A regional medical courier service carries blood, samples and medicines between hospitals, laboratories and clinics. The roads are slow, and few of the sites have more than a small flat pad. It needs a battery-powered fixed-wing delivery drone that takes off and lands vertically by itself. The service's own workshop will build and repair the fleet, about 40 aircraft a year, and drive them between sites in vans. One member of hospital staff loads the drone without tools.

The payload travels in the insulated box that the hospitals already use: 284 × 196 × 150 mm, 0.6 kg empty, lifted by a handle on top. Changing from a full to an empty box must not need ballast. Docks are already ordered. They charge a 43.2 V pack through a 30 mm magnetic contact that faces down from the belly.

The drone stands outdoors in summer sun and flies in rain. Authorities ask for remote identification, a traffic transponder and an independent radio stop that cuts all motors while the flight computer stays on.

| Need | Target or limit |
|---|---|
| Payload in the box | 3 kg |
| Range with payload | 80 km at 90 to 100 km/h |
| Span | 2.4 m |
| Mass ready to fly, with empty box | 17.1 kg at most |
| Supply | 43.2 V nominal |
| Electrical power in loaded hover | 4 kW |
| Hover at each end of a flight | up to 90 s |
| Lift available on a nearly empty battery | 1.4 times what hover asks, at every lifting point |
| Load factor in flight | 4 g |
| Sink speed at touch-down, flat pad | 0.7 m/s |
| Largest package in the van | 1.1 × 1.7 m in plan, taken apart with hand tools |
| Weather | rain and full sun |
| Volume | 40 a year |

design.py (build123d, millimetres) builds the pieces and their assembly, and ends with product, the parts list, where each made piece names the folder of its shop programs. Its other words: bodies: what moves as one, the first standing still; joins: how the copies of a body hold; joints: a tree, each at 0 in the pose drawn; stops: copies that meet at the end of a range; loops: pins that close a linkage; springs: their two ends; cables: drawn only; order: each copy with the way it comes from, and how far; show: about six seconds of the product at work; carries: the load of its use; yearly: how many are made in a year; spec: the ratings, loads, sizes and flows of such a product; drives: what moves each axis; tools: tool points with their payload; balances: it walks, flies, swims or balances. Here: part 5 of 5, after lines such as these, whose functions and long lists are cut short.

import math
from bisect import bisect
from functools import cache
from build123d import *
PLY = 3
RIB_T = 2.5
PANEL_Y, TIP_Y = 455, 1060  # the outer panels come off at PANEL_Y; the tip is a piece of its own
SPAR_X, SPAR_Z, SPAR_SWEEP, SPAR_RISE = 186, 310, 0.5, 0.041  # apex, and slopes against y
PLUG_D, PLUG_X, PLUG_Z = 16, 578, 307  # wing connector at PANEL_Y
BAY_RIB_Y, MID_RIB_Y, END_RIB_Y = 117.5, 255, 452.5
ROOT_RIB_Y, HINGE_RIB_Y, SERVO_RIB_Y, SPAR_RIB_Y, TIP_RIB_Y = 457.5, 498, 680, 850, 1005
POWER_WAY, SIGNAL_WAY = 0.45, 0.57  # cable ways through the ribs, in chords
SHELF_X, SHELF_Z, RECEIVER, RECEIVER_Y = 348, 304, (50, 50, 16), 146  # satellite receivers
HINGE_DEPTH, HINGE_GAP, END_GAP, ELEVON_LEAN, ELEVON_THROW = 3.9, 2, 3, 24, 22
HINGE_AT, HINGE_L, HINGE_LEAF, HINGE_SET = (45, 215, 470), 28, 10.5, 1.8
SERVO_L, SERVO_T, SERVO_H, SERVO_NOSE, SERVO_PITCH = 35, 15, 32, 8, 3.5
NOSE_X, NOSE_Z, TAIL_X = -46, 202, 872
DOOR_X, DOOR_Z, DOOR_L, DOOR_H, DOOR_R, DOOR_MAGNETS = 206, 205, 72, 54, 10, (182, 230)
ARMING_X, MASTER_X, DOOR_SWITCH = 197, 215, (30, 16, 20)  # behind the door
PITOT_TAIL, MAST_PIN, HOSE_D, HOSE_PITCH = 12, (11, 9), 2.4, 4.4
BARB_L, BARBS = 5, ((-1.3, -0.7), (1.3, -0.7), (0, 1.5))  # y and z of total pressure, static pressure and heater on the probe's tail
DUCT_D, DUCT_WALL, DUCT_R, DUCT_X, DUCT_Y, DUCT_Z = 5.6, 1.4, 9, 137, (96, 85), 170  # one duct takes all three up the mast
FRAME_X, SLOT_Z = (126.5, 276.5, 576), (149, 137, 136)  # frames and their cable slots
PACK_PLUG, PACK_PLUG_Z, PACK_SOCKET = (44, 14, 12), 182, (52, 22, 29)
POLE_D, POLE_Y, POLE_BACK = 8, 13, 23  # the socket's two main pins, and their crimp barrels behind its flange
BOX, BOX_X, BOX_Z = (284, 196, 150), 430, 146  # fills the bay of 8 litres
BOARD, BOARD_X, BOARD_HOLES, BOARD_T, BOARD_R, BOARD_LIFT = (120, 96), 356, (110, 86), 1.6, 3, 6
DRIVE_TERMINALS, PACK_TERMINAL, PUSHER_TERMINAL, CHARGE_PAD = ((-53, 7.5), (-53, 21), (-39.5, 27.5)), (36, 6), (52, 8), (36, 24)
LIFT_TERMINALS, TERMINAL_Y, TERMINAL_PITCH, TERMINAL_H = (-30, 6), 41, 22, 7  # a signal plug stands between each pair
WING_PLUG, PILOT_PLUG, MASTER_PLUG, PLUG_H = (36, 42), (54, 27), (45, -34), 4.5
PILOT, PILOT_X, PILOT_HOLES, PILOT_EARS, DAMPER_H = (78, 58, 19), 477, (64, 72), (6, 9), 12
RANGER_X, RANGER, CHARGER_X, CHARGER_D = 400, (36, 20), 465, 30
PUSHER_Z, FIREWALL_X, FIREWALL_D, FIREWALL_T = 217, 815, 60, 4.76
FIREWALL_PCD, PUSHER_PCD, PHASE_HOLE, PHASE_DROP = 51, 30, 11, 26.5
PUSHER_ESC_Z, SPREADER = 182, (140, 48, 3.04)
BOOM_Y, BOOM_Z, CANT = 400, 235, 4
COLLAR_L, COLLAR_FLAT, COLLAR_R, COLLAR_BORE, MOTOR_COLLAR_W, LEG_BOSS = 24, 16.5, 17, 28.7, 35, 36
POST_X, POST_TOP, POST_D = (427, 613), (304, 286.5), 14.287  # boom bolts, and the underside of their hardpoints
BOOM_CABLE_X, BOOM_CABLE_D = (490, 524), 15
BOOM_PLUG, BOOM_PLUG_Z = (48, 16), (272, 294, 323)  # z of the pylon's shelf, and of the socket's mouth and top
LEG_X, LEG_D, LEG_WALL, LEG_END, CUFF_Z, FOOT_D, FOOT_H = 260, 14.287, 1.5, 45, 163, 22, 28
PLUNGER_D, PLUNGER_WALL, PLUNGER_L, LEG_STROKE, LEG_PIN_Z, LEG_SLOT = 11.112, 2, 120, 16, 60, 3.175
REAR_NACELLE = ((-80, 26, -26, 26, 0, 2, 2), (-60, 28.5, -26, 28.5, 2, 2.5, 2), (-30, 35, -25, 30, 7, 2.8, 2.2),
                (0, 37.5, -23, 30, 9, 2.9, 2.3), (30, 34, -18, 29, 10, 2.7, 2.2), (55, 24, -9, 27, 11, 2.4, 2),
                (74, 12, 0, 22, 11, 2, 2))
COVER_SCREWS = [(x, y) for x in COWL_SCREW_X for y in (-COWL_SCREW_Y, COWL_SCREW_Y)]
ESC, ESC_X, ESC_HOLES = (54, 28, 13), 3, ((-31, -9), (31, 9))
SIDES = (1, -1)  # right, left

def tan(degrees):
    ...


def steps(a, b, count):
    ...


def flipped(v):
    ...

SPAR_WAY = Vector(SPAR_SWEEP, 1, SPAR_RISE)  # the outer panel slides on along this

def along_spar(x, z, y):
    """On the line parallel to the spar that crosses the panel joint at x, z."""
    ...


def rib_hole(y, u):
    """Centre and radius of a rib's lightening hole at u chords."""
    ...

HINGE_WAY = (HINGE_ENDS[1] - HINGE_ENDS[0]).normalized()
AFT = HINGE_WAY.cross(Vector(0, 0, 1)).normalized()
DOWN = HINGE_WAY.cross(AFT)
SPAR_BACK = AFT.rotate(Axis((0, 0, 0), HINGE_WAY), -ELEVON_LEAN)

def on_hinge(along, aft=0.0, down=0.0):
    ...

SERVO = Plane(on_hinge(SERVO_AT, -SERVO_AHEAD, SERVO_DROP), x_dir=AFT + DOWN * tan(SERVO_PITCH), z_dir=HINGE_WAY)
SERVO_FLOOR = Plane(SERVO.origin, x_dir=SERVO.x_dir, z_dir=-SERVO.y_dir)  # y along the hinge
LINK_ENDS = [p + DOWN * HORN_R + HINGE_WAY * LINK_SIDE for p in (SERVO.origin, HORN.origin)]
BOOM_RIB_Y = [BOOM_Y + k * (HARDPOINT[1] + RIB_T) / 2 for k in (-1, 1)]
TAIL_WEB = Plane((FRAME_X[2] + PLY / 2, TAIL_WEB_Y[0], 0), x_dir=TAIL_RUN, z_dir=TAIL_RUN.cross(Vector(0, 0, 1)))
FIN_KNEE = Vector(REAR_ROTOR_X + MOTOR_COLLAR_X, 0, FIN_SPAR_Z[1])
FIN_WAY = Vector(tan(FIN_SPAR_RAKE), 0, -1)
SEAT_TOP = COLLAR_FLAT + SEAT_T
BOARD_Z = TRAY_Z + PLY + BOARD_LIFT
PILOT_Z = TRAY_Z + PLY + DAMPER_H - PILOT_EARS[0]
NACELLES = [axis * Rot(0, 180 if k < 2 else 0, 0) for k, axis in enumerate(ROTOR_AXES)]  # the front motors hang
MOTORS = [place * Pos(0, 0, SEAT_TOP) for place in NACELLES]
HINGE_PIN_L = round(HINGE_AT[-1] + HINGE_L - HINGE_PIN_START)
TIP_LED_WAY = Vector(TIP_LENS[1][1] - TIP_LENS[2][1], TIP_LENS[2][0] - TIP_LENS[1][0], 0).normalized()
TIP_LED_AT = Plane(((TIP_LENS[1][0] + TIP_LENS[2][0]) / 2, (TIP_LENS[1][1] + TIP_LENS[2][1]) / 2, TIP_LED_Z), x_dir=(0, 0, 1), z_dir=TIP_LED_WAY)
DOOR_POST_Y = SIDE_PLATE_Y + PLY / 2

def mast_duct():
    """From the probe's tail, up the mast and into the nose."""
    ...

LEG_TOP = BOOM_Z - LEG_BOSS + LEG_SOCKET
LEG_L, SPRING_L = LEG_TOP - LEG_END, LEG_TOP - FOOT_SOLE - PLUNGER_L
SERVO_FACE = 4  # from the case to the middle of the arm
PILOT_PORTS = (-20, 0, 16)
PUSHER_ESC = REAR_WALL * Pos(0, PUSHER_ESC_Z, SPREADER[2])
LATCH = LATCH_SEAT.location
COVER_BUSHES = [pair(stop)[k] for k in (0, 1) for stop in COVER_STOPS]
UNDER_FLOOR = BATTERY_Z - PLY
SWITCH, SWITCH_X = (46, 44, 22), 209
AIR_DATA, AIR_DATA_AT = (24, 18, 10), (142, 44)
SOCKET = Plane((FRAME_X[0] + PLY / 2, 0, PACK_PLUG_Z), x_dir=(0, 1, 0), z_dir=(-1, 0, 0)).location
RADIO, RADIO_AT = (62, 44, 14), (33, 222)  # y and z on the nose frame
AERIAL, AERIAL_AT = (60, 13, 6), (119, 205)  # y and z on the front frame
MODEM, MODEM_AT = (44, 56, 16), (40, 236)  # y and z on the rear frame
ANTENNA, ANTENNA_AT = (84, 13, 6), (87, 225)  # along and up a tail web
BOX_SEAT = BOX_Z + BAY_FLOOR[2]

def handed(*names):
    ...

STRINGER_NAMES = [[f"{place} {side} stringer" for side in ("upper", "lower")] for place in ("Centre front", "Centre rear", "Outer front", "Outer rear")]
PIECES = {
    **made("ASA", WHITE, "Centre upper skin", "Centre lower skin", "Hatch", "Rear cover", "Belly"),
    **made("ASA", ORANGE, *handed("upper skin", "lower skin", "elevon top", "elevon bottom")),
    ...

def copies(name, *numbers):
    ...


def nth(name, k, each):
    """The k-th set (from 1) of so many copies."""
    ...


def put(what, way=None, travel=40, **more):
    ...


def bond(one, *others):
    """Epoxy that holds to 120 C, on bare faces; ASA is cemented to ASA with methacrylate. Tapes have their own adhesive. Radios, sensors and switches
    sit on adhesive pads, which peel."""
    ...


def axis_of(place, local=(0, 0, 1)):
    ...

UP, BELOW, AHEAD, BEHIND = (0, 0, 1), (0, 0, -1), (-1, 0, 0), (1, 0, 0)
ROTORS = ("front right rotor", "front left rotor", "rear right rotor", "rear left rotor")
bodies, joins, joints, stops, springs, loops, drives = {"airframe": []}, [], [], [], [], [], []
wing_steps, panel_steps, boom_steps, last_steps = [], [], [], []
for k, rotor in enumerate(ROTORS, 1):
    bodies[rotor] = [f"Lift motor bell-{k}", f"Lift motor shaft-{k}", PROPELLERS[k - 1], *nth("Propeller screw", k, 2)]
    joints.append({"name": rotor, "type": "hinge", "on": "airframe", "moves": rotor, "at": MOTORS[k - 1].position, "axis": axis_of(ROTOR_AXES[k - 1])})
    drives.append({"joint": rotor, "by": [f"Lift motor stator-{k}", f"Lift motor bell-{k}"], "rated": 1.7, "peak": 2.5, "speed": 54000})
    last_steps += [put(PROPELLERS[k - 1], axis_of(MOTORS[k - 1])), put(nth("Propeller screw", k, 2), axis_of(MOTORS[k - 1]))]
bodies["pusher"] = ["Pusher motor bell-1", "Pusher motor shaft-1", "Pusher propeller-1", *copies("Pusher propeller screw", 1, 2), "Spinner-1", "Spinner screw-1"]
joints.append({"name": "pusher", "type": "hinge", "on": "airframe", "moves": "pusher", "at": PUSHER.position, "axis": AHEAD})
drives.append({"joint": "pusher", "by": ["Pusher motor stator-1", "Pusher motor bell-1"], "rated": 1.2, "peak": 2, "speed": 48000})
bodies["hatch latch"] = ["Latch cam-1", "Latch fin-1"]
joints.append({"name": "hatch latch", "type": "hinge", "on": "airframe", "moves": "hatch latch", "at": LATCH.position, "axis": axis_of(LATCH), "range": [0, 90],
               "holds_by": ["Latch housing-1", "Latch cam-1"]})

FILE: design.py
for k, (s, hand) in enumerate(zip(SIDES, ("Right", "Left")), 1):
    own = (lambda v: Vector(v)) if s > 0 else (lambda v: flipped(Vector(v)))
    n = lambda name: f"{name}-{k}"
    h = lambda name: f"{hand} {name}-1"
    side, outboard, inboard, spar_way = hand.lower(), (0, s, 0), (0, -s, 0), own(SPAR_WAY)

    # Centre wing
    centre_ribs = [n(r) for r in ("Bay rib", "Mid rib", "Inner boom rib", "Outer boom rib", "End rib")]
    hangers = copies("Pod hanger", k, k + 2)
    joins += bond(n("Bay rib doubler"), centre_ribs[0])
    joins += bond("Main spar-1", centre_ribs[0]) + bond(n("Spar fitting"), "Main spar-1", centre_ribs[0]) + bond(n("Rear spar"), *centre_ribs)
    joins += bond("Centre upper skin-1", *centre_ribs, n("Rear spar")) + bond("Centre lower skin-1", *centre_ribs, n("Rear spar"), h("shoulder"))
    joins += [j for point in nth("Hardpoint", k, 2) for j in bond(point, n("Inner boom rib"), n("Outer boom rib"))]
    joins += bond(n("Lock block"), n("Outer boom rib"), n("End rib")) + bond(n("Receiver shelf"), n("Bay rib"), n("Mid rib"), n("Satellite receiver"))
    joins += bond(n("Wing socket"), n("End rib")) + bond(n("Boom socket"), *centre_ribs[2:4]) + bond(h("shoulder"), "Front shoulder-1")
    joins += [j for pin in nth("Hardpoint dowel", k, 4) for j in bond(pin, *centre_ribs[2:4])] + [j for pin in nth("Lock dowel", k, 2) for j in bond(pin, *centre_ribs[3:])]
    joins += bond(h("centre tape"), "Centre upper skin-1", "Centre lower skin-1")
    uppers, lowers = ([n(names[j]) for names in STRINGER_NAMES] for j in (0, 1))
    joins += bond("Centre upper skin-1", *uppers[:2], n("Lock seal")) + bond("Centre lower skin-1", *lowers[:2])
    wing_steps += [*(put(r, spar_way, 430) for r in (centre_ribs[0], n("Spar fitting"), *centre_ribs[1:3])),
                   put([*nth("Hardpoint", k, 2), n("Boom socket")], UP, 60), put(centre_ribs[3], spar_way, 100),
                   put(nth("Hardpoint dowel", k, 4), inboard, 30), put(n("Rear spar"), UP), put(n("Lock block"), outboard), put(centre_ribs[4], spar_way, 60),
                   put(nth("Lock dowel", k, 2), outboard, 50), put(n("Wing socket"), spar_way), put([*hangers, n("Bay rib doubler")], inboard, 20), put(copies("Backing plate", k, k + 2), outboard, 10),
                   put(nth("Hanger screw", k, 2) + nth("Hanger screw", k + 2, 2), outboard, 20), put(n("Receiver shelf"), BELOW, 60),
                   put(uppers[:2], UP, 20), put(lowers[:2], BELOW, 20)]

    # Outer panel, elevon and its four-bar link
    panel_ribs = [n(r) for r in ("Root rib", "Hinge rib", "Servo rib", "Spar rib", "Tip rib")]
    elevon_frame = [n("Elevon spar"), n("Inner elevon rib"), n("Outer elevon rib"), n("Elevon horn")]
    wing_leaves, elevon_leaves = (nth(name, k, 3) for name in ("Hinge wing leaf", "Hinge elevon leaf"))
    wing_plates, elevon_plates, wing_screws, elevon_screws = (nth(name, m, each) for name, each in (("Hinge nut plate", 3), ("Hinge screw", 6)) for m in (k, k + 2))
    balls, link_screws = nth("Link ball", k, 2), nth("Link screw", k, 2)
    joins += bond(n("Outer spar"), panel_ribs[1]) + bond(n("Incidence pin"), *panel_ribs[:2]) + bond(n("Lock tongue"), *panel_ribs[:2])
    joins += bond(n("Spar blade"), n("Outer spar")) + bond(h("outer tape"), h("upper skin"), h("lower skin"))
    joins += bond(n("Hinge web"), *wing_plates) + bond(n("Wing plug"), n("Root rib"))
    joins += bond(h("upper skin"), *uppers[2:]) + bond(h("lower skin"), *lowers[2:])
    joins += bond(h("upper skin"), *panel_ribs, n("Hinge web"), h("lower skin"), h("tip")) + bond(h("lower skin"), *panel_ribs, n("Hinge web"), h("tip"), h("servo frame"))
    joins += bond(h("tip lens"), h("tip"), n("Navigation light")) + bond(n("Elevon spar"), n("Elevon horn"), *elevon_plates)
    joins += bond(h("elevon top"), *elevon_frame, h("elevon bottom")) + bond(h("elevon bottom"), *elevon_frame)
    elevon, arm, rod, hinge_way = f"{side} elevon", f"{side} servo arm", f"{side} pushrod", own(HINGE_WAY) * s
    bodies[elevon] = [h("elevon top"), h("elevon bottom"), *elevon_frame, *elevon_leaves, *elevon_plates, *elevon_screws, balls[1], link_screws[1]]
    bodies[arm], bodies[rod] = [n("Servo output"), balls[0], link_screws[0]], [n("Pushrod")]
    joints += [{"name": elevon, "type": "hinge", "on": "airframe", "moves": elevon, "at": own(on_hinge(HINGE_AT[1])), "axis": hinge_way, "range": [-ELEVON_THROW, ELEVON_THROW]},
               {"name": arm, "type": "hinge", "on": "airframe", "moves": arm, "at": own(SERVO.origin), "axis": hinge_way},
               {"name": rod, "type": "hinge", "on": arm, "moves": rod, "at": own(LINK_ENDS[0]), "axis": hinge_way}]
    loops.append({"between": [rod, elevon], "at": own(LINK_ENDS[1]), "axis": hinge_way})
    drives.append({"joint": elevon, "by": [n("Servo case"), n("Servo output")], "rated": 1, "peak": 2, "speed": 400})
    servo_down = own(-SERVO_FLOOR.z_dir)
    panel_steps += [
        {"group": elevon, "steps": [put(n("Elevon spar")), put(elevon_frame[1:], BEHIND), put(elevon_plates, own(SPAR_BACK), 15),
                                    put(elevon_leaves, own(-SPAR_BACK), 15), put(elevon_screws, own(-SPAR_BACK), 15), put(h("elevon top"), UP),
                                    put(h("elevon bottom"), path=[list(own(DOWN) * 1.5), list(own(AFT) * 50)])]},
        {"group": f"{side} tip", "steps": [put(h("tip lens")), put(n("Navigation light"), own(-TIP_LED_WAY), 15), put(h("tip"), own(-TIP_LED_WAY), 60)]},
        {"group": f"{side} panel", "steps": [
            put(n("Outer spar")), put(panel_ribs[1], -spar_way, 230), put(panel_ribs[2], spar_way, 170), put(n("Spar blade"), spar_way, 100),
            put(panel_ribs[3], spar_way, 210), put(n("Incidence pin"), -spar_way), put(panel_ribs[0], -spar_way, 180),
            put(n("Lock tongue"), own((-SPAR_SWEEP, -1, 0)), 100), put(n("Wing plug"), -spar_way), put(n("Hinge web"), BEHIND, 130),
            put(wing_plates, own(-AFT), 15), put(panel_ribs[4], spar_way), put(uppers[2:], UP, 20), put(lowers[2:], BELOW, 20),
            put(h("lower skin"), BELOW, 60), put([h("servo frame"), h("outer tape")], UP, 60), put(h("upper skin"), UP, 60), put(f"@{side} tip", outboard),
            put(wing_leaves, own(AFT), 130), put(wing_screws, own(AFT), 130), put(f"@{elevon}", path=[list(own(AFT) * 4), [140, 0, 0]]),
            put(n("Hinge pin"), own(-HINGE_WAY), HINGE_PIN_L + 10),
            put([n("Servo case"), n("Servo output")], servo_down), put(nth("Servo screw", k, 2), servo_down),
            put(h("servo cover"), servo_down), put(nth("Servo cover screw", k, 4), servo_down), put([n("Pushrod"), *balls], own(HINGE_WAY), 15),
            put(link_screws, own(HINGE_WAY), 15)]},
        put(f"@{side} panel", spar_way, 170), put(n("Lock cup"), UP), put(n("Lock screw"), UP)]

    # Boom
    collars, motor_collars = nth("Boom collar", k, 2), copies("Motor collar", k, k + 2)
    joins += bond(n("Boom tube"), *collars, *motor_collars, n("Leg collar"), n("Front sleeve"), n("Rear sleeve"))
    joins += bond(n("Boom tube"), *nth("Boom grommet", k, 2)) + [j for a, b in zip(collars, nth("Crush sleeve", k, 2)) for j in bond(a, b)]
    joins += bond(h("pylon"), n("Front sleeve"), n("Rear sleeve"), n("Boom plug")) + bond(n("Leg collar"), n("Leg"), n("Front sleeve"), n("Leg dowel"))
    joins += bond(n("Leg"), n("Front sleeve")) + bond(n("Leg plunger"), n("Leg foot")) + [[n("Leg pin"), n("Leg plunger"), "press"]]
    joins += bond(h("fin"), n("Fin spar"), n("Rear nacelle"), n("Fin foot")) + bond(n("Fin spar"), motor_collars[1]) + bond(n("Tail light"), n("Rear nacelle"))
    cross_pins, leg = copies("Cross pin", k, k + 2), f"{side} leg"
    joins += [j for pin, collar in zip(cross_pins, motor_collars) for j in bond(pin, collar)]
    bodies[leg] = [n("Leg plunger"), n("Leg pin"), n("Leg foot")]
    joints.append({"name": leg, "type": "slide", "on": "airframe", "moves": leg, "at": own((LEG_X, BOOM_Y, LEG_PIN_Z)), "axis": UP, "range": [0, LEG_STROKE]})
    stops += [{"joint": leg, "at": end, "between": [n("Leg pin"), n("Leg")]} for end in (0, LEG_STROKE)]
    springs.append({"copy": n("Leg spring"), "from": [leg, own((LEG_X, BOOM_Y, LEG_TOP - SPRING_L))], "to": ["airframe", own((LEG_X, BOOM_Y, LEG_TOP))]})
    boom_steps.append({"group": f"{side} sleeve", "steps": [put(n("Front sleeve")), put(n("Leg collar"), path=[[0, 0, 9.5], [110, 0, 0]])]})
    boom = [put(n("Boom tube")), put(collars[0], AHEAD, 440), put(collars[1], BEHIND, 440), put(nth("Crush sleeve", k, 2), UP),
            put(nth("Boom grommet", k, 2), UP), put(h("pylon"), AHEAD, 680), put(n("Boom plug"), UP, 50), put(f"@{side} sleeve", AHEAD, 350),
            put(n("Rear sleeve"), BEHIND, 390), put(motor_collars[0], AHEAD), put(motor_collars[1], BEHIND), put(n("Fin spar"), BELOW, 60),
            put(cross_pins, outboard, 50), put(n("Leg dowel"), BELOW, 80), put(n("Leg"), BELOW, 80), put(n("Leg spring"), BELOW, 180),
            put(n("Leg plunger"), BELOW, 100), put(n("Leg pin"), outboard, 20), put(n("Leg foot"), BELOW)]
    for m, end in ((k, "Front"), (k + 2, "Rear")):
        out, shell, lenses = axis_of(MOTORS[m - 1]), n(f"{end} nacelle"), [n(f"{end} port lens"), n(f"{end} starboard lens")]
        joins += bond(shell, f"Motor collar-{m}", n(f"{end} sleeve"), *lenses)
        motor = [f"Lift motor {part}-{m}" for part in ("base", "stator", "bell", "shaft")] + nth("Lift motor bearing", m, 2)
        boom_steps.append({"group": f"lift drive {m}", "steps": [put(f"Motor seat-{m}"), put(motor, out), put(nth("Motor screw", m, 4), -out),
                                                                 put(f"Motor controller-{m}", -out), put(nth("Controller screw", m, 2), -out)]})
        over_spar = put(shell, path=[list(-out * 14), list(FIN_WAY * 170)])
        boom += [put(f"@lift drive {m}", out, 60), put(nth("Seat screw", m, 4), out), over_spar if end == "Rear" else put(shell, -out, 60),
                 *(put(lens, axis_of(MOTORS[m - 1], (0, -way, 0)), 20) for lens, way in zip(lenses, SIDES)),
                 put(n(f"{end} cowl"), out, 60), put(nth("Cowl screw", m, len(COVER_SCREWS)), out)]
    boom += [put(n("Tail light"), BEHIND), put(h("fin"), FIN_WAY, 200), put(n("Fin foot"), BELOW, 60), put([n("Front post"), n("Rear post")], UP, 80)]
    joins += bond(n("Front post"), collars[0]) + bond(n("Rear post"), collars[1])
    boom_steps += [{"group": f"{side} boom", "steps": boom}, put(f"@{side} boom", BELOW, 60), put(nth("Boom washer", k, 2), BELOW),
                   put([n("Front boom bolt"), n("Rear boom bolt")], BELOW, 130)]

    # Pod
    joins += bond(n("Side plate"), "Nose frame-1", "Front frame-1", "Pod yoke-1") + bond(n("Payload rail"), "Front frame-1", "Rear frame-1")
    joins += bond(n("Tail web"), "Rear frame-1", "Heat shield-1", n("LTE antenna")) + bond("Front frame-1", n("Gate insert"), n("Radio antenna"))
    joins += bond(h("pitot mast"), "Nose-1", n("Pitot tube")) + bond(n("LTE modem"), "Rear frame-1") + bond(n("Airspeed sensor"), "Battery floor-1")
    joins += bond(n("Door magnet"), "Side door-1") + bond(f"Door magnet-{k + 2}", "Side plate-2") + [[n("Door magnet"), f"Door magnet-{k + 2}", "magnet"]]
    joins += bond("Cover frame-1", *nth("Cover bush", k, 2)) + bond(h("cover seat"), "Deck rim-1") + bond("Belly-1", h("front gutter"), h("rear gutter"))
    joins += bond("Pod seal-1", h("front gutter"), h("rear gutter")) + bond("Pod yoke-1", n("Battery keeper")) + bond(n("Gate hinge"), "Front frame-1", "Battery gate-1")

joins += bond("Centre upper skin-1", "Centre lower skin-1", "Rim tape-1") + bond("Front shoulder-1", "Centre lower skin-1")
joins += bond("Deck rim-1", "Rim tape-1", "Hatch gasket-1", "Cover gasket-1") + bond("Nose-1", "Pod seal-1", "Door gasket-1")
joins += [[cap, "Centre upper skin-1", "press"] for cap in nth("Bolt cap", 1, 4)]
hatch_bows = [f"{place} hatch bow-1" for place in ("Front", "Middle", "Rear")]
joins += bond("Hatch-1", "Hatch tongue-1", "Hatch frame-1", "Latch housing-1", "Hatch spine-1", *hatch_bows) + bond("Latch fin-1", "Latch cam-1")
joins += bond("Hatch spine-1", "Hatch tongue-1", "Hatch frame-1", *hatch_bows) + bond("Hatch frame-1", *hatch_bows) + bond("Rear cover-1", "Cover frame-1")
joins += bond("Firewall-1", "Firewall grommet-1") + bond("Tail cone-1", "Heat shield-1")
joins += bond("Belly-1", "Nose-1", "Tail cone-1", "Front frame-1", "Rear frame-1", "Front former-1", "Rear former-1", "Range finder-1", "Charging contact-1")
joins += bond("Nose-1", "Nose frame-1", "Nose camera-1") + bond("Avionics tray-1", "Front former-1", "Rear former-1")
joins += bond("Avionics tray-1", *nth("Board spacer", 1, 4), *nth("Damper screw", 1, 4))  # so board and autopilot unscrew from above
joins += bond("Battery floor-1", "Nose frame-1", "Front frame-1", "Main switch-1") + bond("Side plate-2", "Arming plug-1", "Master switch-1")
joins += bond("Nose frame-1", "Termination unit-1", "Transponder-1")
# The hatch is shut in by its tongue and latch
joins += [["Hatch-1", "Hatch gasket-1", "rests"], ["Medical box-1", "Bay floor-1", "rests"]]
# The straps are drawn tight by their buckles.
joins += [["Payload strap-1", "Medical box lid-1", "tie"], ["Payload strap-1", "Payload rail-1", "tie"]]
joins += [["Battery strap-1", "Battery-1", "tie"], ["Battery strap-1", "Battery floor-1", "tie"]]

pusher_motor = [f"Pusher motor {part}-1" for part in ("base", "stator", "bell", "shaft")] + copies("Pusher motor bearing", 1, 2)
pod_steps = [
    {"group": "avionics", "steps": [
        put("Avionics tray-1"), put(nth("Board spacer", 1, 4), UP), put("Power board-1", UP), put(nth("Board screw", 1, 4), UP),
        put(nth("Damper", 1, 4), UP), put(nth("Damper screw", 1, 4), BELOW), put("Autopilot-1", UP), put(nth("Damper screw", 2, 4), UP)]},
    {"group": "pusher drive", "steps": [put("Firewall-1"), put("Firewall grommet-1", AHEAD), put(pusher_motor, BEHIND), put(nth("Pusher motor screw", 1, 4), AHEAD)]},
    {"group": "motor mount", "steps": [put("Heat shield-1"), put("@pusher drive", BEHIND), put(nth("Firewall washer", 1, 4), AHEAD), put(nth("Firewall screw", 1, 4), AHEAD)]},
    {"group": "rear frame", "steps": [
        put("Rear frame-1"), put(["Heat spreader-1", *copies("LTE modem", 1, 2)], BEHIND), put("Motor controller-5", BEHIND),
        put(nth("Pusher controller screw", 1, 2), AHEAD), put(nth("Pusher controller nut", 1, 2), BEHIND), put(copies("Tail web", 1, 2), BEHIND),
        put("@motor mount", BEHIND), put("LTE antenna-1", (0, 1, 0)), put("LTE antenna-2", (0, -1, 0))]},
    {"group": "battery box", "steps": [
        put("Front frame-1"), put([*copies("Side plate", 1, 2), *copies("Gate insert", 1, 2), "Battery floor-1"], AHEAD), put("Nose frame-1", AHEAD),
        put(["Battery socket-1", *copies("Battery pole", 1, 2)], BEHIND), put(copies("Socket screw", 1, 2), BEHIND), put(copies("Socket washer", 1, 2), AHEAD),
        put(copies("Socket nut", 1, 2), AHEAD), put("Pod yoke-1", (0, 1, 0), 220), put(copies("Battery keeper", 1, 2), BELOW, 10),
        put(["Arming plug-1", "Master switch-1", *copies("Door magnet", 3, 4)], (0, -1, 0)),
        put(["Main switch-1", *copies("Airspeed sensor", 1, 2)], BELOW), put(["Termination unit-1", "Transponder-1"], AHEAD),
        put(copies("Radio antenna", 1, 2), BEHIND)]},
    {"group": "door", "steps": [put("Side door-1"), put(copies("Door magnet", 1, 2), (0, 1, 0), 10)]},
    {"group": "pod", "steps": [
        put("Belly-1"), put(["Front former-1", "Rear former-1", "Range finder-1", "Charging contact-1"], UP, 160), put("@avionics", UP, 150),
        put("@rear frame", UP, 150), put("@battery box", UP, 150), put(copies("Payload rail", 1, 2), AHEAD, 520), put("Nose-1", AHEAD, 170),
        put("Tail cone-1", BEHIND, 190), put("Nose camera-1", AHEAD), put("Right pitot mast-1", (0, 1, 0)), put("Left pitot mast-1", (0, -1, 0)),
        put(copies("Pitot tube", 1, 2), AHEAD, 30), put("Door gasket-1", (0, -1, 0)), put("@door", (0, -1, 0), 70),
        *(put([f"{name}-1" for name in handed(f"{end} gutter")], UP) for end in ("front", "rear")), put("Pod seal-1", UP),
        put("Bay floor-1", UP, 160), put(nth("Floor screw", 1, 4), UP, 160),
        put(copies("Pod lug", 1, 2), UP), put(copies("Backing plate", 5, 6), AHEAD), put(nth("Lug screw", 1, 4), AHEAD),
        put("Battery-1", path=[[170, 0, 0], [0, 0, 150]]), put("Battery strap-1", in_place="tied"),
        put("Battery gate-1", BEHIND), put(copies("Gate hinge", 1, 2), BEHIND), put(copies("Gate screw", 1, 2), BEHIND),
        put(["Medical box-1", "Medical box lid-1", "Medical box handle-1"], UP, 170), put("Payload strap-1", in_place="tied")]},
    put("@pod", BELOW, 90), put(nth("Pod bolt", 1, 4), UP, 70), put(nth("Bolt cap", 1, 4), UP, 15)]
# In service, battery and box go in by the same ways through the open hatch
# Every screw that goes into metal, the spinner's too, is set with medium thread-locking compound; the thumb screws have a nylon patch instead.
order = [
    put("Main spar-1"), *wing_steps, put("Centre lower skin-1", BELOW, 90), put(["Right centre tape-1", "Left centre tape-1"], UP, 60),
    {"group": "deck", "steps": [put("Centre upper skin-1"), put("Rim tape-1", BELOW, 90), put("Deck rim-1", BELOW, 90),
                                put(["Hatch gasket-1", "Cover gasket-1"], UP, 90), put(["Right cover seat-1", "Left cover seat-1", *copies("Lock seal", 1, 2)], BELOW)]},
    {"group": "hatch", "steps": [put("Hatch-1"), put("Hatch frame-1", BELOW, 60), put(hatch_bows, BELOW), put("Hatch spine-1", BELOW, 60)]},
    {"group": "cover", "steps": [put("Rear cover-1"), put("Cover frame-1", BELOW),
                                 *(put(f"Cover bush-{k}", -axis_of(p), 15) for k, p in enumerate(COVER_BUSHES, 1))]},
    put("@deck", UP, 90),
    *(put(f"Satellite receiver-{k}", path=[[0, -s * 80, 0], [0, 0, 50]]) for k, s in enumerate(SIDES, 1)),
    put("Front shoulder-1", BELOW, 70), put(["Right shoulder-1", "Left shoulder-1"], BELOW), put("@hatch", UP, 60), put("@cover", UP),
    *(put(f"Cover screw-{k}", -axis_of(p), 20) for k, p in enumerate(COVER_BUSHES, 1)), put("Hatch tongue-1", BELOW, 80),
    put(["Latch housing-1", "Latch cam-1"], path=[list(-axis_of(LATCH) * 16), [0, 0, -84]]), put("Latch nut-1", axis_of(LATCH), 15), put("Latch fin-1", axis_of(LATCH), 15),
    *pod_steps, *boom_steps, *panel_steps, *last_steps,
    put("Pusher propeller-1", BEHIND), put(copies("Pusher propeller screw", 1, 2), BEHIND), put("Spinner-1", BEHIND), put("Spinner screw-1", BEHIND)]

# Rails
#   Drives, 43.2 V (36 to 50.4): battery, 24 Ah, by its socket and 6 AWG to the main switch, and by three 10 AWG leads a pole to the board's drive bus.
#     90 A in hover and 240 A at most: the switch measures the current, and the autopilot reads it and the pack by CAN, limits it and counts the charge.
#     Five 85 V 80 A controllers hang on this bus and nothing else, each on a 12 AWG pair; those of the lift rotors by the booms' plugs.
#   Pack, 43.2 V, 30 A: from the battery's own fused contacts to the board, past the main switch. The charging contact feeds it with 20 A through a fuse.
#   Auxiliary, 43.2 V, 3 A: from the pack bus through a MOSFET on the board, which the master switch turns off. It comes up in 7 ms with 0.7 A, so that
#     nothing rings when a pack is plugged in. Its converters start at 37.5 V and stop at 30.7 V, the cells' limit.
#   7.4 V, 3 A a side: two converters on the auxiliary bus, each for one servo and one navigation light, by the wing cable and its plug.
#   24 V, 1.4 A: two more, either of which carries the autopilot. Its 5 V outlet gives 4 A to receivers, modems, sensors, pitot heaters and camera.
# Motors: three phase leads from each controller, which senses the rotor from the windings and brakes it. There are no encoders or brakes.
#   Its signal comes from the autopilot, across the board for the lift rotors and straight for the pusher. The rear controllers feed the tail lights.
#   At 36 V a lift rotor gives 94 N at 6970 rpm; with 3 kg aboard, a front one holds 62 N in hover.
# Leads are laid and tied at each rib before the wing is closed. They come off the board from above, with box and bay floor out, before the pod is let down.
# Heat: in cruise the chin scoop gives 7.5 g/s. It passes battery, board and heat spreader, and leaves round the pusher motor 21 K warmer.
# Rain: hatch, cover, door, wing locks and the pod's seam have gaskets, the bolt holes have caps, and the board is coated. Scoop, keel, wing and fins have drains.
# Stop: the arming plug and the termination unit each open the main switch, and so cut all motors. The autopilot stays on, and the battery can charge.
# Off: the master switch, behind the side door, cuts the auxiliary bus and opens the arming loop; the board then draws 0.1 mA.
RED, BLACK, GREY, BLUE = "red rubber", "black rubber", "grey rubber", "blue rubber"
MAIN_LEAD, BUS_LEAD, POWER_LEAD, PHASE_LEAD, WING_LEAD, DATA_LEAD, SERVO_CORE, RIBBON = 8, 4.6, 3.6, 2.6, 3, 2, 1.3, 4.2
cables = []


def cable(d, finish, *corners, side=1, guide=()):
    """Straight runs between these corners, with bends of three diameters' radius or more."""
    own = Vector if side > 0 else lambda p: flipped(Vector(p))
    points = [own(p) for p in corners]
    runs = [b - a for a, b in zip(points, points[1:])]
    through = [(own(p), own(way)) for p, way in guide] + [(points[0], runs[0])]
    for corner, before, after in zip(points[1:], runs, runs[1:]):
        reach = min(max(3.1 * d * tan(before.get_angle(after) / 2), 2), before.length - 0.05, after.length - 0.05)
        through += [(corner - before.normalized() * reach, before), (corner + after.normalized() * reach, after)]
    through.append((points[-1], runs[-1]))
    cables.append({"d": d, "finish": finish, "through": [["airframe", list(p), list(way.normalized())] for p, way in through]})


def hose_way(y, z):
    """Points and headings through the mast's duct, from the barb that stands this far off the probe's axis."""
    duct, beside, way = mast_duct(), Vector(0, y, z), []
    for t in steps(BARB_L / duct.length, 1, 16):
        beside = (beside - (duct % t) * beside.dot(duct % t)).normalized() * math.hypot(y, z)
        way.append((duct @ t + beside, duct % t))
    return way


def on_board(x, y, z):
    return Vector(BOARD_X + x, y, BOARD_Z + BOARD_T + z)


def through_rib(y, u, aft=0.0, up=0.0):
    return rib_hole(y, u)[0] + Vector(aft, 0, up)


def placed(place, *points):
    return [(place * Pos(p)).position for p in points]


RISER_Y, CEILING_Z = 105, BOX_Z - 4.5  # cables climb beside the payload box, and run along under it
CORES = ((-1, POWER_LEAD, RED), (0, DATA_LEAD, GREY), (1, POWER_LEAD, BLACK))
ESC_CORE_Z, PILOT_MID = COLLAR_FLAT - 10, PILOT_Z + PILOT[2] / 2
PILOT_FRONT, PILOT_BACK = (Vector(PILOT_X + k * (PILOT[0] / 2 - 4), 0, PILOT_MID) for k in (-1, 1))
SWITCH_Z, SWITCH_END = UNDER_FLOOR - SWITCH[2] / 2, SWITCH_X + SWITCH[0] / 2
NEXT_SOCKET, RADIO_X, RADIO_PITCH = Vector(0, PILOT[1] / 5.5, 0), FRAME_X[0] - (PLY + RADIO[2]) / 2, RADIO[1] / 3.5
SWITCH_START, SOCKET_Z, RADIO_END = SWITCH_X - SWITCH[0] / 2, PACK_PLUG_Z - PACK_SOCKET[1] / 2, RADIO_AT[0] + RADIO[0] / 2 - 4
POLE_X = SOCKET.position.X - POLE_BACK
SIDE_PORTS = [Vector(PILOT_X + x, PILOT[1] / 2 - 4, PILOT_MID) for x in PILOT_PORTS]

for k, s in enumerate(SIDES):
    pole = RED if s > 0 else BLACK
    # Battery, main switch, board; charging contact
    cable(MAIN_LEAD, pole, (POLE_X, POLE_Y, SOCKET_Z), (POLE_X, POLE_Y, SOCKET_Z - 25.5), (SWITCH_START, POLE_Y, SLOT_Z[0]), side=s)
    for y, terminal in zip((5, 11, 17), (on_board(*p, TERMINAL_H) for p in DRIVE_TERMINALS)):
        cable(BUS_LEAD, pole, (SWITCH_END, y, SWITCH_Z - 5), (SWITCH_END + 14, y, SWITCH_Z - 5), terminal - Vector(24, 0, -5), terminal, side=s)
    terminal = on_board(*PACK_TERMINAL, TERMINAL_H)
    cable(POWER_LEAD, pole, (112, 21, SOCKET_Z), (112, 21, SWITCH_Z), (150, 21, SWITCH_Z), (SWITCH_START - 8, 26, SWITCH_Z), (SWITCH_END + 8, 26, SWITCH_Z),
          (FRAME_X[1], 25, CEILING_Z - 3), (terminal.X - 20, terminal.Y, CEILING_Z - 3), terminal, side=s)
    pad = on_board(*CHARGE_PAD, -BOARD_T)
    cable(WING_LEAD, pole, (CHARGER_X - 13.7, 6, 106), (CHARGER_X - 40, pad.Y, 106), (pad.X, pad.Y, 106), pad, side=s)

    # To the lift controllers: up beside the box, through the ribs to the boom's socket; from its plug down the pylon and along the tube
    for end, (x, hole, way) in enumerate(zip(LIFT_TERMINALS, BOOM_CABLE_X, (-1, 1))):
        for core, d, finish in CORES:
            start, lane = on_board(x + core * TERMINAL_PITCH / 2, TERMINAL_Y, TERMINAL_H if core else PLUG_H), (core + 1.5 * way) * RIBBON
            bay, mid, boom = (through_rib(y, POWER_WAY, lane) for y in (BAY_RIB_Y, MID_RIB_Y, BOOM_RIB_Y[0]))
            riser, y = RISER_Y - 0.5, BOOM_Y + core * RIBBON
            cable(d, finish, start, (start.X, 86, start.Z), (start.X, riser + 3, BOX_Z - 1), (start.X + 6, riser + 3, BOX_Z + 24), (bay.X, riser, bay.Z - 50),
                  (bay.X, riser, bay.Z), bay + Vector(0, 10, 0), mid, boom - Vector(0, 12, 0), boom + Vector(0, RIB_T / 2, 0), side=s)
            inner = [(POST_X[end] + along * way, BOOM_Y + (core or -1) * 7, BOOM_Z - 5 * (not core)) for along in (-14, 14)]
            if end:  # beside the fin's spar, and clear of the cross pin
                land = [(FIN_KNEE.X + along, BOOM_Y + (core or -1) * 9.2, BOOM_Z + (4.2 if core else -4.2)) for along in (-30, 10)]
            else:
                land = placed(NACELLES[0], (-80, core * 5, ESC_CORE_Z))
            cable(d, finish, (hole, y, BOOM_PLUG_Z[0]), (hole, y, BOOM_Z - 2), *inner, *land, *placed(NACELLES[2 * end], (ESC_X - ESC[0] / 2, core * 5, ESC_CORE_Z)), side=s)

    # Servo and navigation light, through the wing's plug
    start, bay, line = on_board(*WING_PLUG, PLUG_H), through_rib(BAY_RIB_Y, SIGNAL_WAY), SPAR_WAY.normalized()
    plug = along_spar(PLUG_X, PLUG_Z, PANEL_Y)
    cable(WING_LEAD, BLUE, start, (start.X, 86, start.Z + 2), (start.X, RISER_Y + 3, BOX_Z - 1), (start.X + 6, RISER_Y + 3, BOX_Z + 20), (bay.X, RISER_Y, bay.Z - 50),
          (bay.X, RISER_Y, bay.Z), bay + Vector(0, 10, 0), through_rib(MID_RIB_Y, SIGNAL_WAY), through_rib(BOOM_RIB_Y[0], SIGNAL_WAY),
          through_rib(BOOM_RIB_Y[1], SIGNAL_WAY, -5), plug - line * 32, plug - line * 24, side=s)
    for core, _, finish in CORES:
        way = [plug + line * 22, through_rib(HINGE_RIB_Y, SIGNAL_WAY, 2), through_rib(SERVO_RIB_Y, SIGNAL_WAY),
               *placed(SERVO_FLOOR.location, (-12, -70, 0), (-12, -SERVO_FACE - SERVO_H, 0))]
        cable(SERVO_CORE, finish, *[p + Vector(0, 0, core * SERVO_CORE) for p in way], side=s)
    lamp = TIP_LED_AT.offset(-2).origin
    cable(DATA_LEAD, GREY, plug + line * 22 + Vector(-3, 1.5, 0), through_rib(HINGE_RIB_Y, SIGNAL_WAY, -3), through_rib(SERVO_RIB_Y, POWER_WAY),
          through_rib(SPAR_RIB_Y - 20, 0.36), through_rib(SPAR_RIB_Y - 10, POWER_WAY), through_rib(SPAR_RIB_Y + 10, POWER_WAY), through_rib(TIP_RIB_Y, POWER_WAY) + Vector(0, 8, 0),
          through_rib(TIP_Y, 0.256) - Vector(0, 12, 0), lamp - TIP_LED_WAY * 16, lamp, side=s)

    # Satellite receiver, modem and its antenna
    start, port = Vector(SHELF_X, RECEIVER_Y - RECEIVER[0] / 2 + 4, SHELF_Z + (RIB_T + RECEIVER[2]) / 2), SIDE_PORTS[1]
    cable(DATA_LEAD, GREY, start, (start.X, RISER_Y + 5, start.Z), (port.X, RISER_Y + 5, start.Z), (port.X, RISER_Y + 2, BOX_Z), (port.X, 88, PILOT_MID), port, side=s)
    x, (y, z), port = FRAME_X[2] + (PLY + MODEM[2]) / 2, MODEM_AT, PILOT_BACK + 2 * NEXT_SOCKET
    cable(DATA_LEAD, GREY, (x, y, z - MODEM[0] / 2 + 4), (x, y, SLOT_Z[2]), (x - 30, y, SLOT_Z[2]), port + Vector(16, 0, 0), port, side=s)
    (along, up), y = ANTENNA_AT, y + MODEM[1] / 3.5
    way = [(30, 198, 10), (30, 198, -10), (30, up, -(PLY + ANTENNA[2]) / 2), (along - ANTENNA[0] / 2 + 4, up, -(PLY + ANTENNA[2]) / 2)]
    cable(DATA_LEAD, BLACK, (x, y, z - MODEM[0] / 2 + 4), (x, y, 198), *placed(TAIL_WEB.location, *way), side=s)

    # Air data: two hoses and the heater's lead from each probe
    (x, y), z, port = AIR_DATA_AT, UNDER_FLOOR - AIR_DATA[2] / 2, PILOT_FRONT + 2 * NEXT_SOCKET
    cable(DATA_LEAD, GREY, port, port - Vector(14, 0, 0), (port.X - 30, 30, CEILING_Z), (FRAME_X[1] - 10, 38, CEILING_Z), (SWITCH_END, y, z), (x + AIR_DATA[0] / 2 - 4, y, z), side=s)
    for barb, lane, d, finish in zip(BARBS, (1, 2, 0), (HOSE_D, HOSE_D, DATA_LEAD), (BLUE, GREY, RED)):
        *way, (mouth, _) = hose_way(*barb)
        port_x = DUCT_X + (lane - 1) * HOSE_PITCH
        cable(d, finish, mouth, mouth - Vector(0, 5, 0), (port_x, 70, z), (port_x, y + AIR_DATA[1] / 2, z), side=s, guide=way)

    # The radios in the nose, and their antennas
    port, z = PILOT_FRONT + NEXT_SOCKET, RADIO_AT[1] - RADIO_PITCH
    cable(DATA_LEAD, GREY, port, port - Vector(14, 0, 0), (port.X - 30, 18, CEILING_Z), (FRAME_X[1] - 8, 33, CEILING_Z), (SWITCH_END, 33, SLOT_Z[0] - 2),
          (RADIO_X, 33, SLOT_Z[0]), (RADIO_X, 71, 175), (RADIO_X, 71, z), (RADIO_X, RADIO_END, z), side=s)
    z, aerial = RADIO_AT[1] + RADIO_PITCH, Vector(FRAME_X[1] + (PLY + AERIAL[2]) / 2, AERIAL_AT[0], AERIAL_AT[1] + AERIAL[0] / 2 - 4)
    cable(DATA_LEAD, BLACK, (RADIO_X, RADIO_END, z), (RADIO_X, 73, z), (RADIO_X, 73, 250), (140, 84, 250), (250, aerial.Y, 250),
          (aerial.X, aerial.Y, 250), aerial, side=s)

    # Autopilot to board: 24 V and measurements on one side, the drives' signals on the other
    plug = on_board(*PILOT_PLUG, PLUG_H)
    cable(WING_LEAD, BLUE, plug, plug + Vector(10, 12, 5), (plug.X + 18, 47, PILOT_MID + 5), (SIDE_PORTS[0].X, 47, PILOT_MID), SIDE_PORTS[0], side=s)

    # Pusher controller, past the autopilot
    start, y, x = on_board(*PUSHER_TERMINAL, TERMINAL_H), 10, PUSHER_ESC.position.X + ESC[2] / 2 + 2
    cable(POWER_LEAD, pole, start, (start.X + 13, 8, start.Z - 2), (start.X + 13, 49, start.Z - 2), (PILOT_X + 56, 49, start.Z), (x - 30, y, SLOT_Z[2] + 4), (x, y, SLOT_Z[2] + 4),
          (x, y, PUSHER_ESC_Z - ESC[1] / 2), side=s)
    cable(DATA_LEAD, BLUE, *placed(NACELLES[2 + k], (ESC_X + ESC[0] / 2, 0, ESC_CORE_Z + 2), (REAR_NACELLE[-1][0] - 9, 0, REAR_NACELLE[-1][4])))

for lane, finish in zip((-1, 0, 1), (RED, BLACK, BLUE)):  # phase leads
    for nacelle in NACELLES:
        x, under, over = 3.2 * lane, SEAT_TOP + 2.5 - 6.3 * PHASE_LEAD, SEAT_TOP + 2.5
        cable(PHASE_LEAD, finish, *placed(nacelle, (x, ESC[1] / 2, under), (x, 27, under), (x, 27, over), (x, 16.7, over)))
    y, z, x, face = 2.8 * lane, PUSHER_Z - PHASE_DROP, PUSHER_ESC.position.X + ESC[2], FIREWALL_X + FIREWALL_T
    cable(PHASE_LEAD, finish, (x, 3 * y, PUSHER_ESC_Z), (x + 30, 3 * y, PUSHER_ESC_Z), (FIREWALL_X - 40, y, z), (face + 3, y, z), (face + 12, y, z + 4.5))

x = PUSHER_ESC.position.X + ESC[2] / 2
cable(DATA_LEAD, GREY, PILOT_BACK, (x, 0, PILOT_MID), (x, 0, PUSHER_ESC_Z - ESC[1] / 2))  # pusher signal

cable(DATA_LEAD, GREY, PILOT_FRONT, PILOT_FRONT - Vector(14, 0, 0), (PILOT_FRONT.X - 30, 0, CEILING_Z), (FRAME_X[1], 0, CEILING_Z), (SWITCH_END + 10, 0, 136),
      (SWITCH_X - 30, 0, 136), (FRAME_X[0] + 14, 0, SLOT_Z[0]), (FRAME_X[0] - 14, 0, SLOT_Z[0]), (10, 0, NOSE_Z), (NOSE_X + 26, 0, NOSE_Z))  # camera
cable(DATA_LEAD, GREY, (RANGER_X + RANGER[0] / 2, 0, 107), (CHARGER_X - 19, 0, 107), (CHARGER_X - 19, 0, PILOT_Z))  # range finder
cable(DATA_LEAD, RED, (RADIO_X, RADIO_END, RADIO_AT[1]), (RADIO_X, 75, RADIO_AT[1]), (RADIO_X, 75, 172), (RADIO_X, 28, SLOT_Z[0] - 4), (150, 28, SLOT_Z[0] - 4),
      (SWITCH_START - 12, 19, SWITCH_Z + 7), (SWITCH_START, 19, SWITCH_Z + 7))  # termination
cable(DATA_LEAD, BLUE, (RADIO_X, 4, SOCKET_Z), (RADIO_X, 4, SWITCH_Z + 2), (SWITCH_START, 4, SWITCH_Z + 2))  # CAN, from the battery
y, port = SWITCH[1] / 5, SIDE_PORTS[2]
cable(DATA_LEAD, BLUE, (SWITCH_END - 4, y, SWITCH_Z), (SWITCH_END + 16, y, SWITCH_Z), (FRAME_X[1] - 6, 13, CEILING_Z), (PILOT_FRONT.X - 40, 46, CEILING_Z),
      (port.X - 12, 46, CEILING_Z), (port.X, 46, PILOT_MID), port)  # CAN, on to the autopilot: current, charge and the cells' temperature
y, z, plug = -DOOR_POST_Y - DOOR_SWITCH[2] / 2, DOOR_Z - DOOR_SWITCH[0] / 2 + 4, on_board(*MASTER_PLUG, PLUG_H)
cable(DATA_LEAD, RED, (ARMING_X - 2, y, z), (ARMING_X - 2, y, SWITCH_Z + 6), (SWITCH_X - 8, -66, SWITCH_Z - 5), (SWITCH_X - 8, -50, SWITCH_Z - 5),
      (SWITCH_X - 8, -SWITCH[1] / 2, SWITCH_Z - 5))  # arming plug
cable(DATA_LEAD, RED, (ARMING_X + 2, y, z), (ARMING_X + 2, y, z - 14), (MASTER_X - 2, y, z - 14), (MASTER_X - 2, y, z))  # its loop runs through the master switch
cable(DATA_LEAD, BLUE, (MASTER_X + 2, y, z), (MASTER_X + 2, y, SWITCH_Z + 6), (SWITCH_END + 8, -48, CEILING_Z), (plug.X - 14, -48, CEILING_Z),
      plug + Vector(0, -2, 8), plug)  # master switch


def spun(turns, pusher_turns):
    return {**{rotor: 360 * turns * way for rotor, way in zip(ROTORS, (1, -1, -1, 1))}, "pusher": 360 * pusher_turns}


product = {
    "name": "VTOL fixed-wing delivery drone",
    "yearly": 40,
    "pieces": PIECES, "bodies": bodies, "joins": joins, "joints": joints, "stops": stops, "springs": springs, "loops": loops, "drives": drives,
    "cables": cables, "order": order,
    "balances": True,
    "tools": [{"on": "Medical box-1", "at": [BOX_X, 0, BOX_SEAT + BOX[2] / 2], "payload_kg": 3}],
    "carries": [{"on": ["Payload rail-1", "Payload rail-2"], "newtons": 30}],
    "show": [
        {"move": {"right elevon": -20, "left elevon": -20}, "seconds": 0.5},
        {"move": {"right elevon": 20, "left elevon": 20}, "seconds": 0.7},
        {"move": {"right elevon": 0, "left elevon": 0, **spun(3, 0)}, "seconds": 1.6, "steady": True},
        {"move": {"right elevon": -8, "left elevon": -8, **spun(6, 3)}, "seconds": 1.6, "steady": True},
        {"move": {"right elevon": 18, "left elevon": -18, **spun(6, 5)}, "seconds": 0.9, "steady": True},
        {"move": {"right elevon": 0, "left elevon": 0, **spun(6, 7)}, "seconds": 0.9, "steady": True}],
    "spec": {"grams": 17090, "size": [None, 2400, None], "volts": 43.2, "watts": 4000},
}
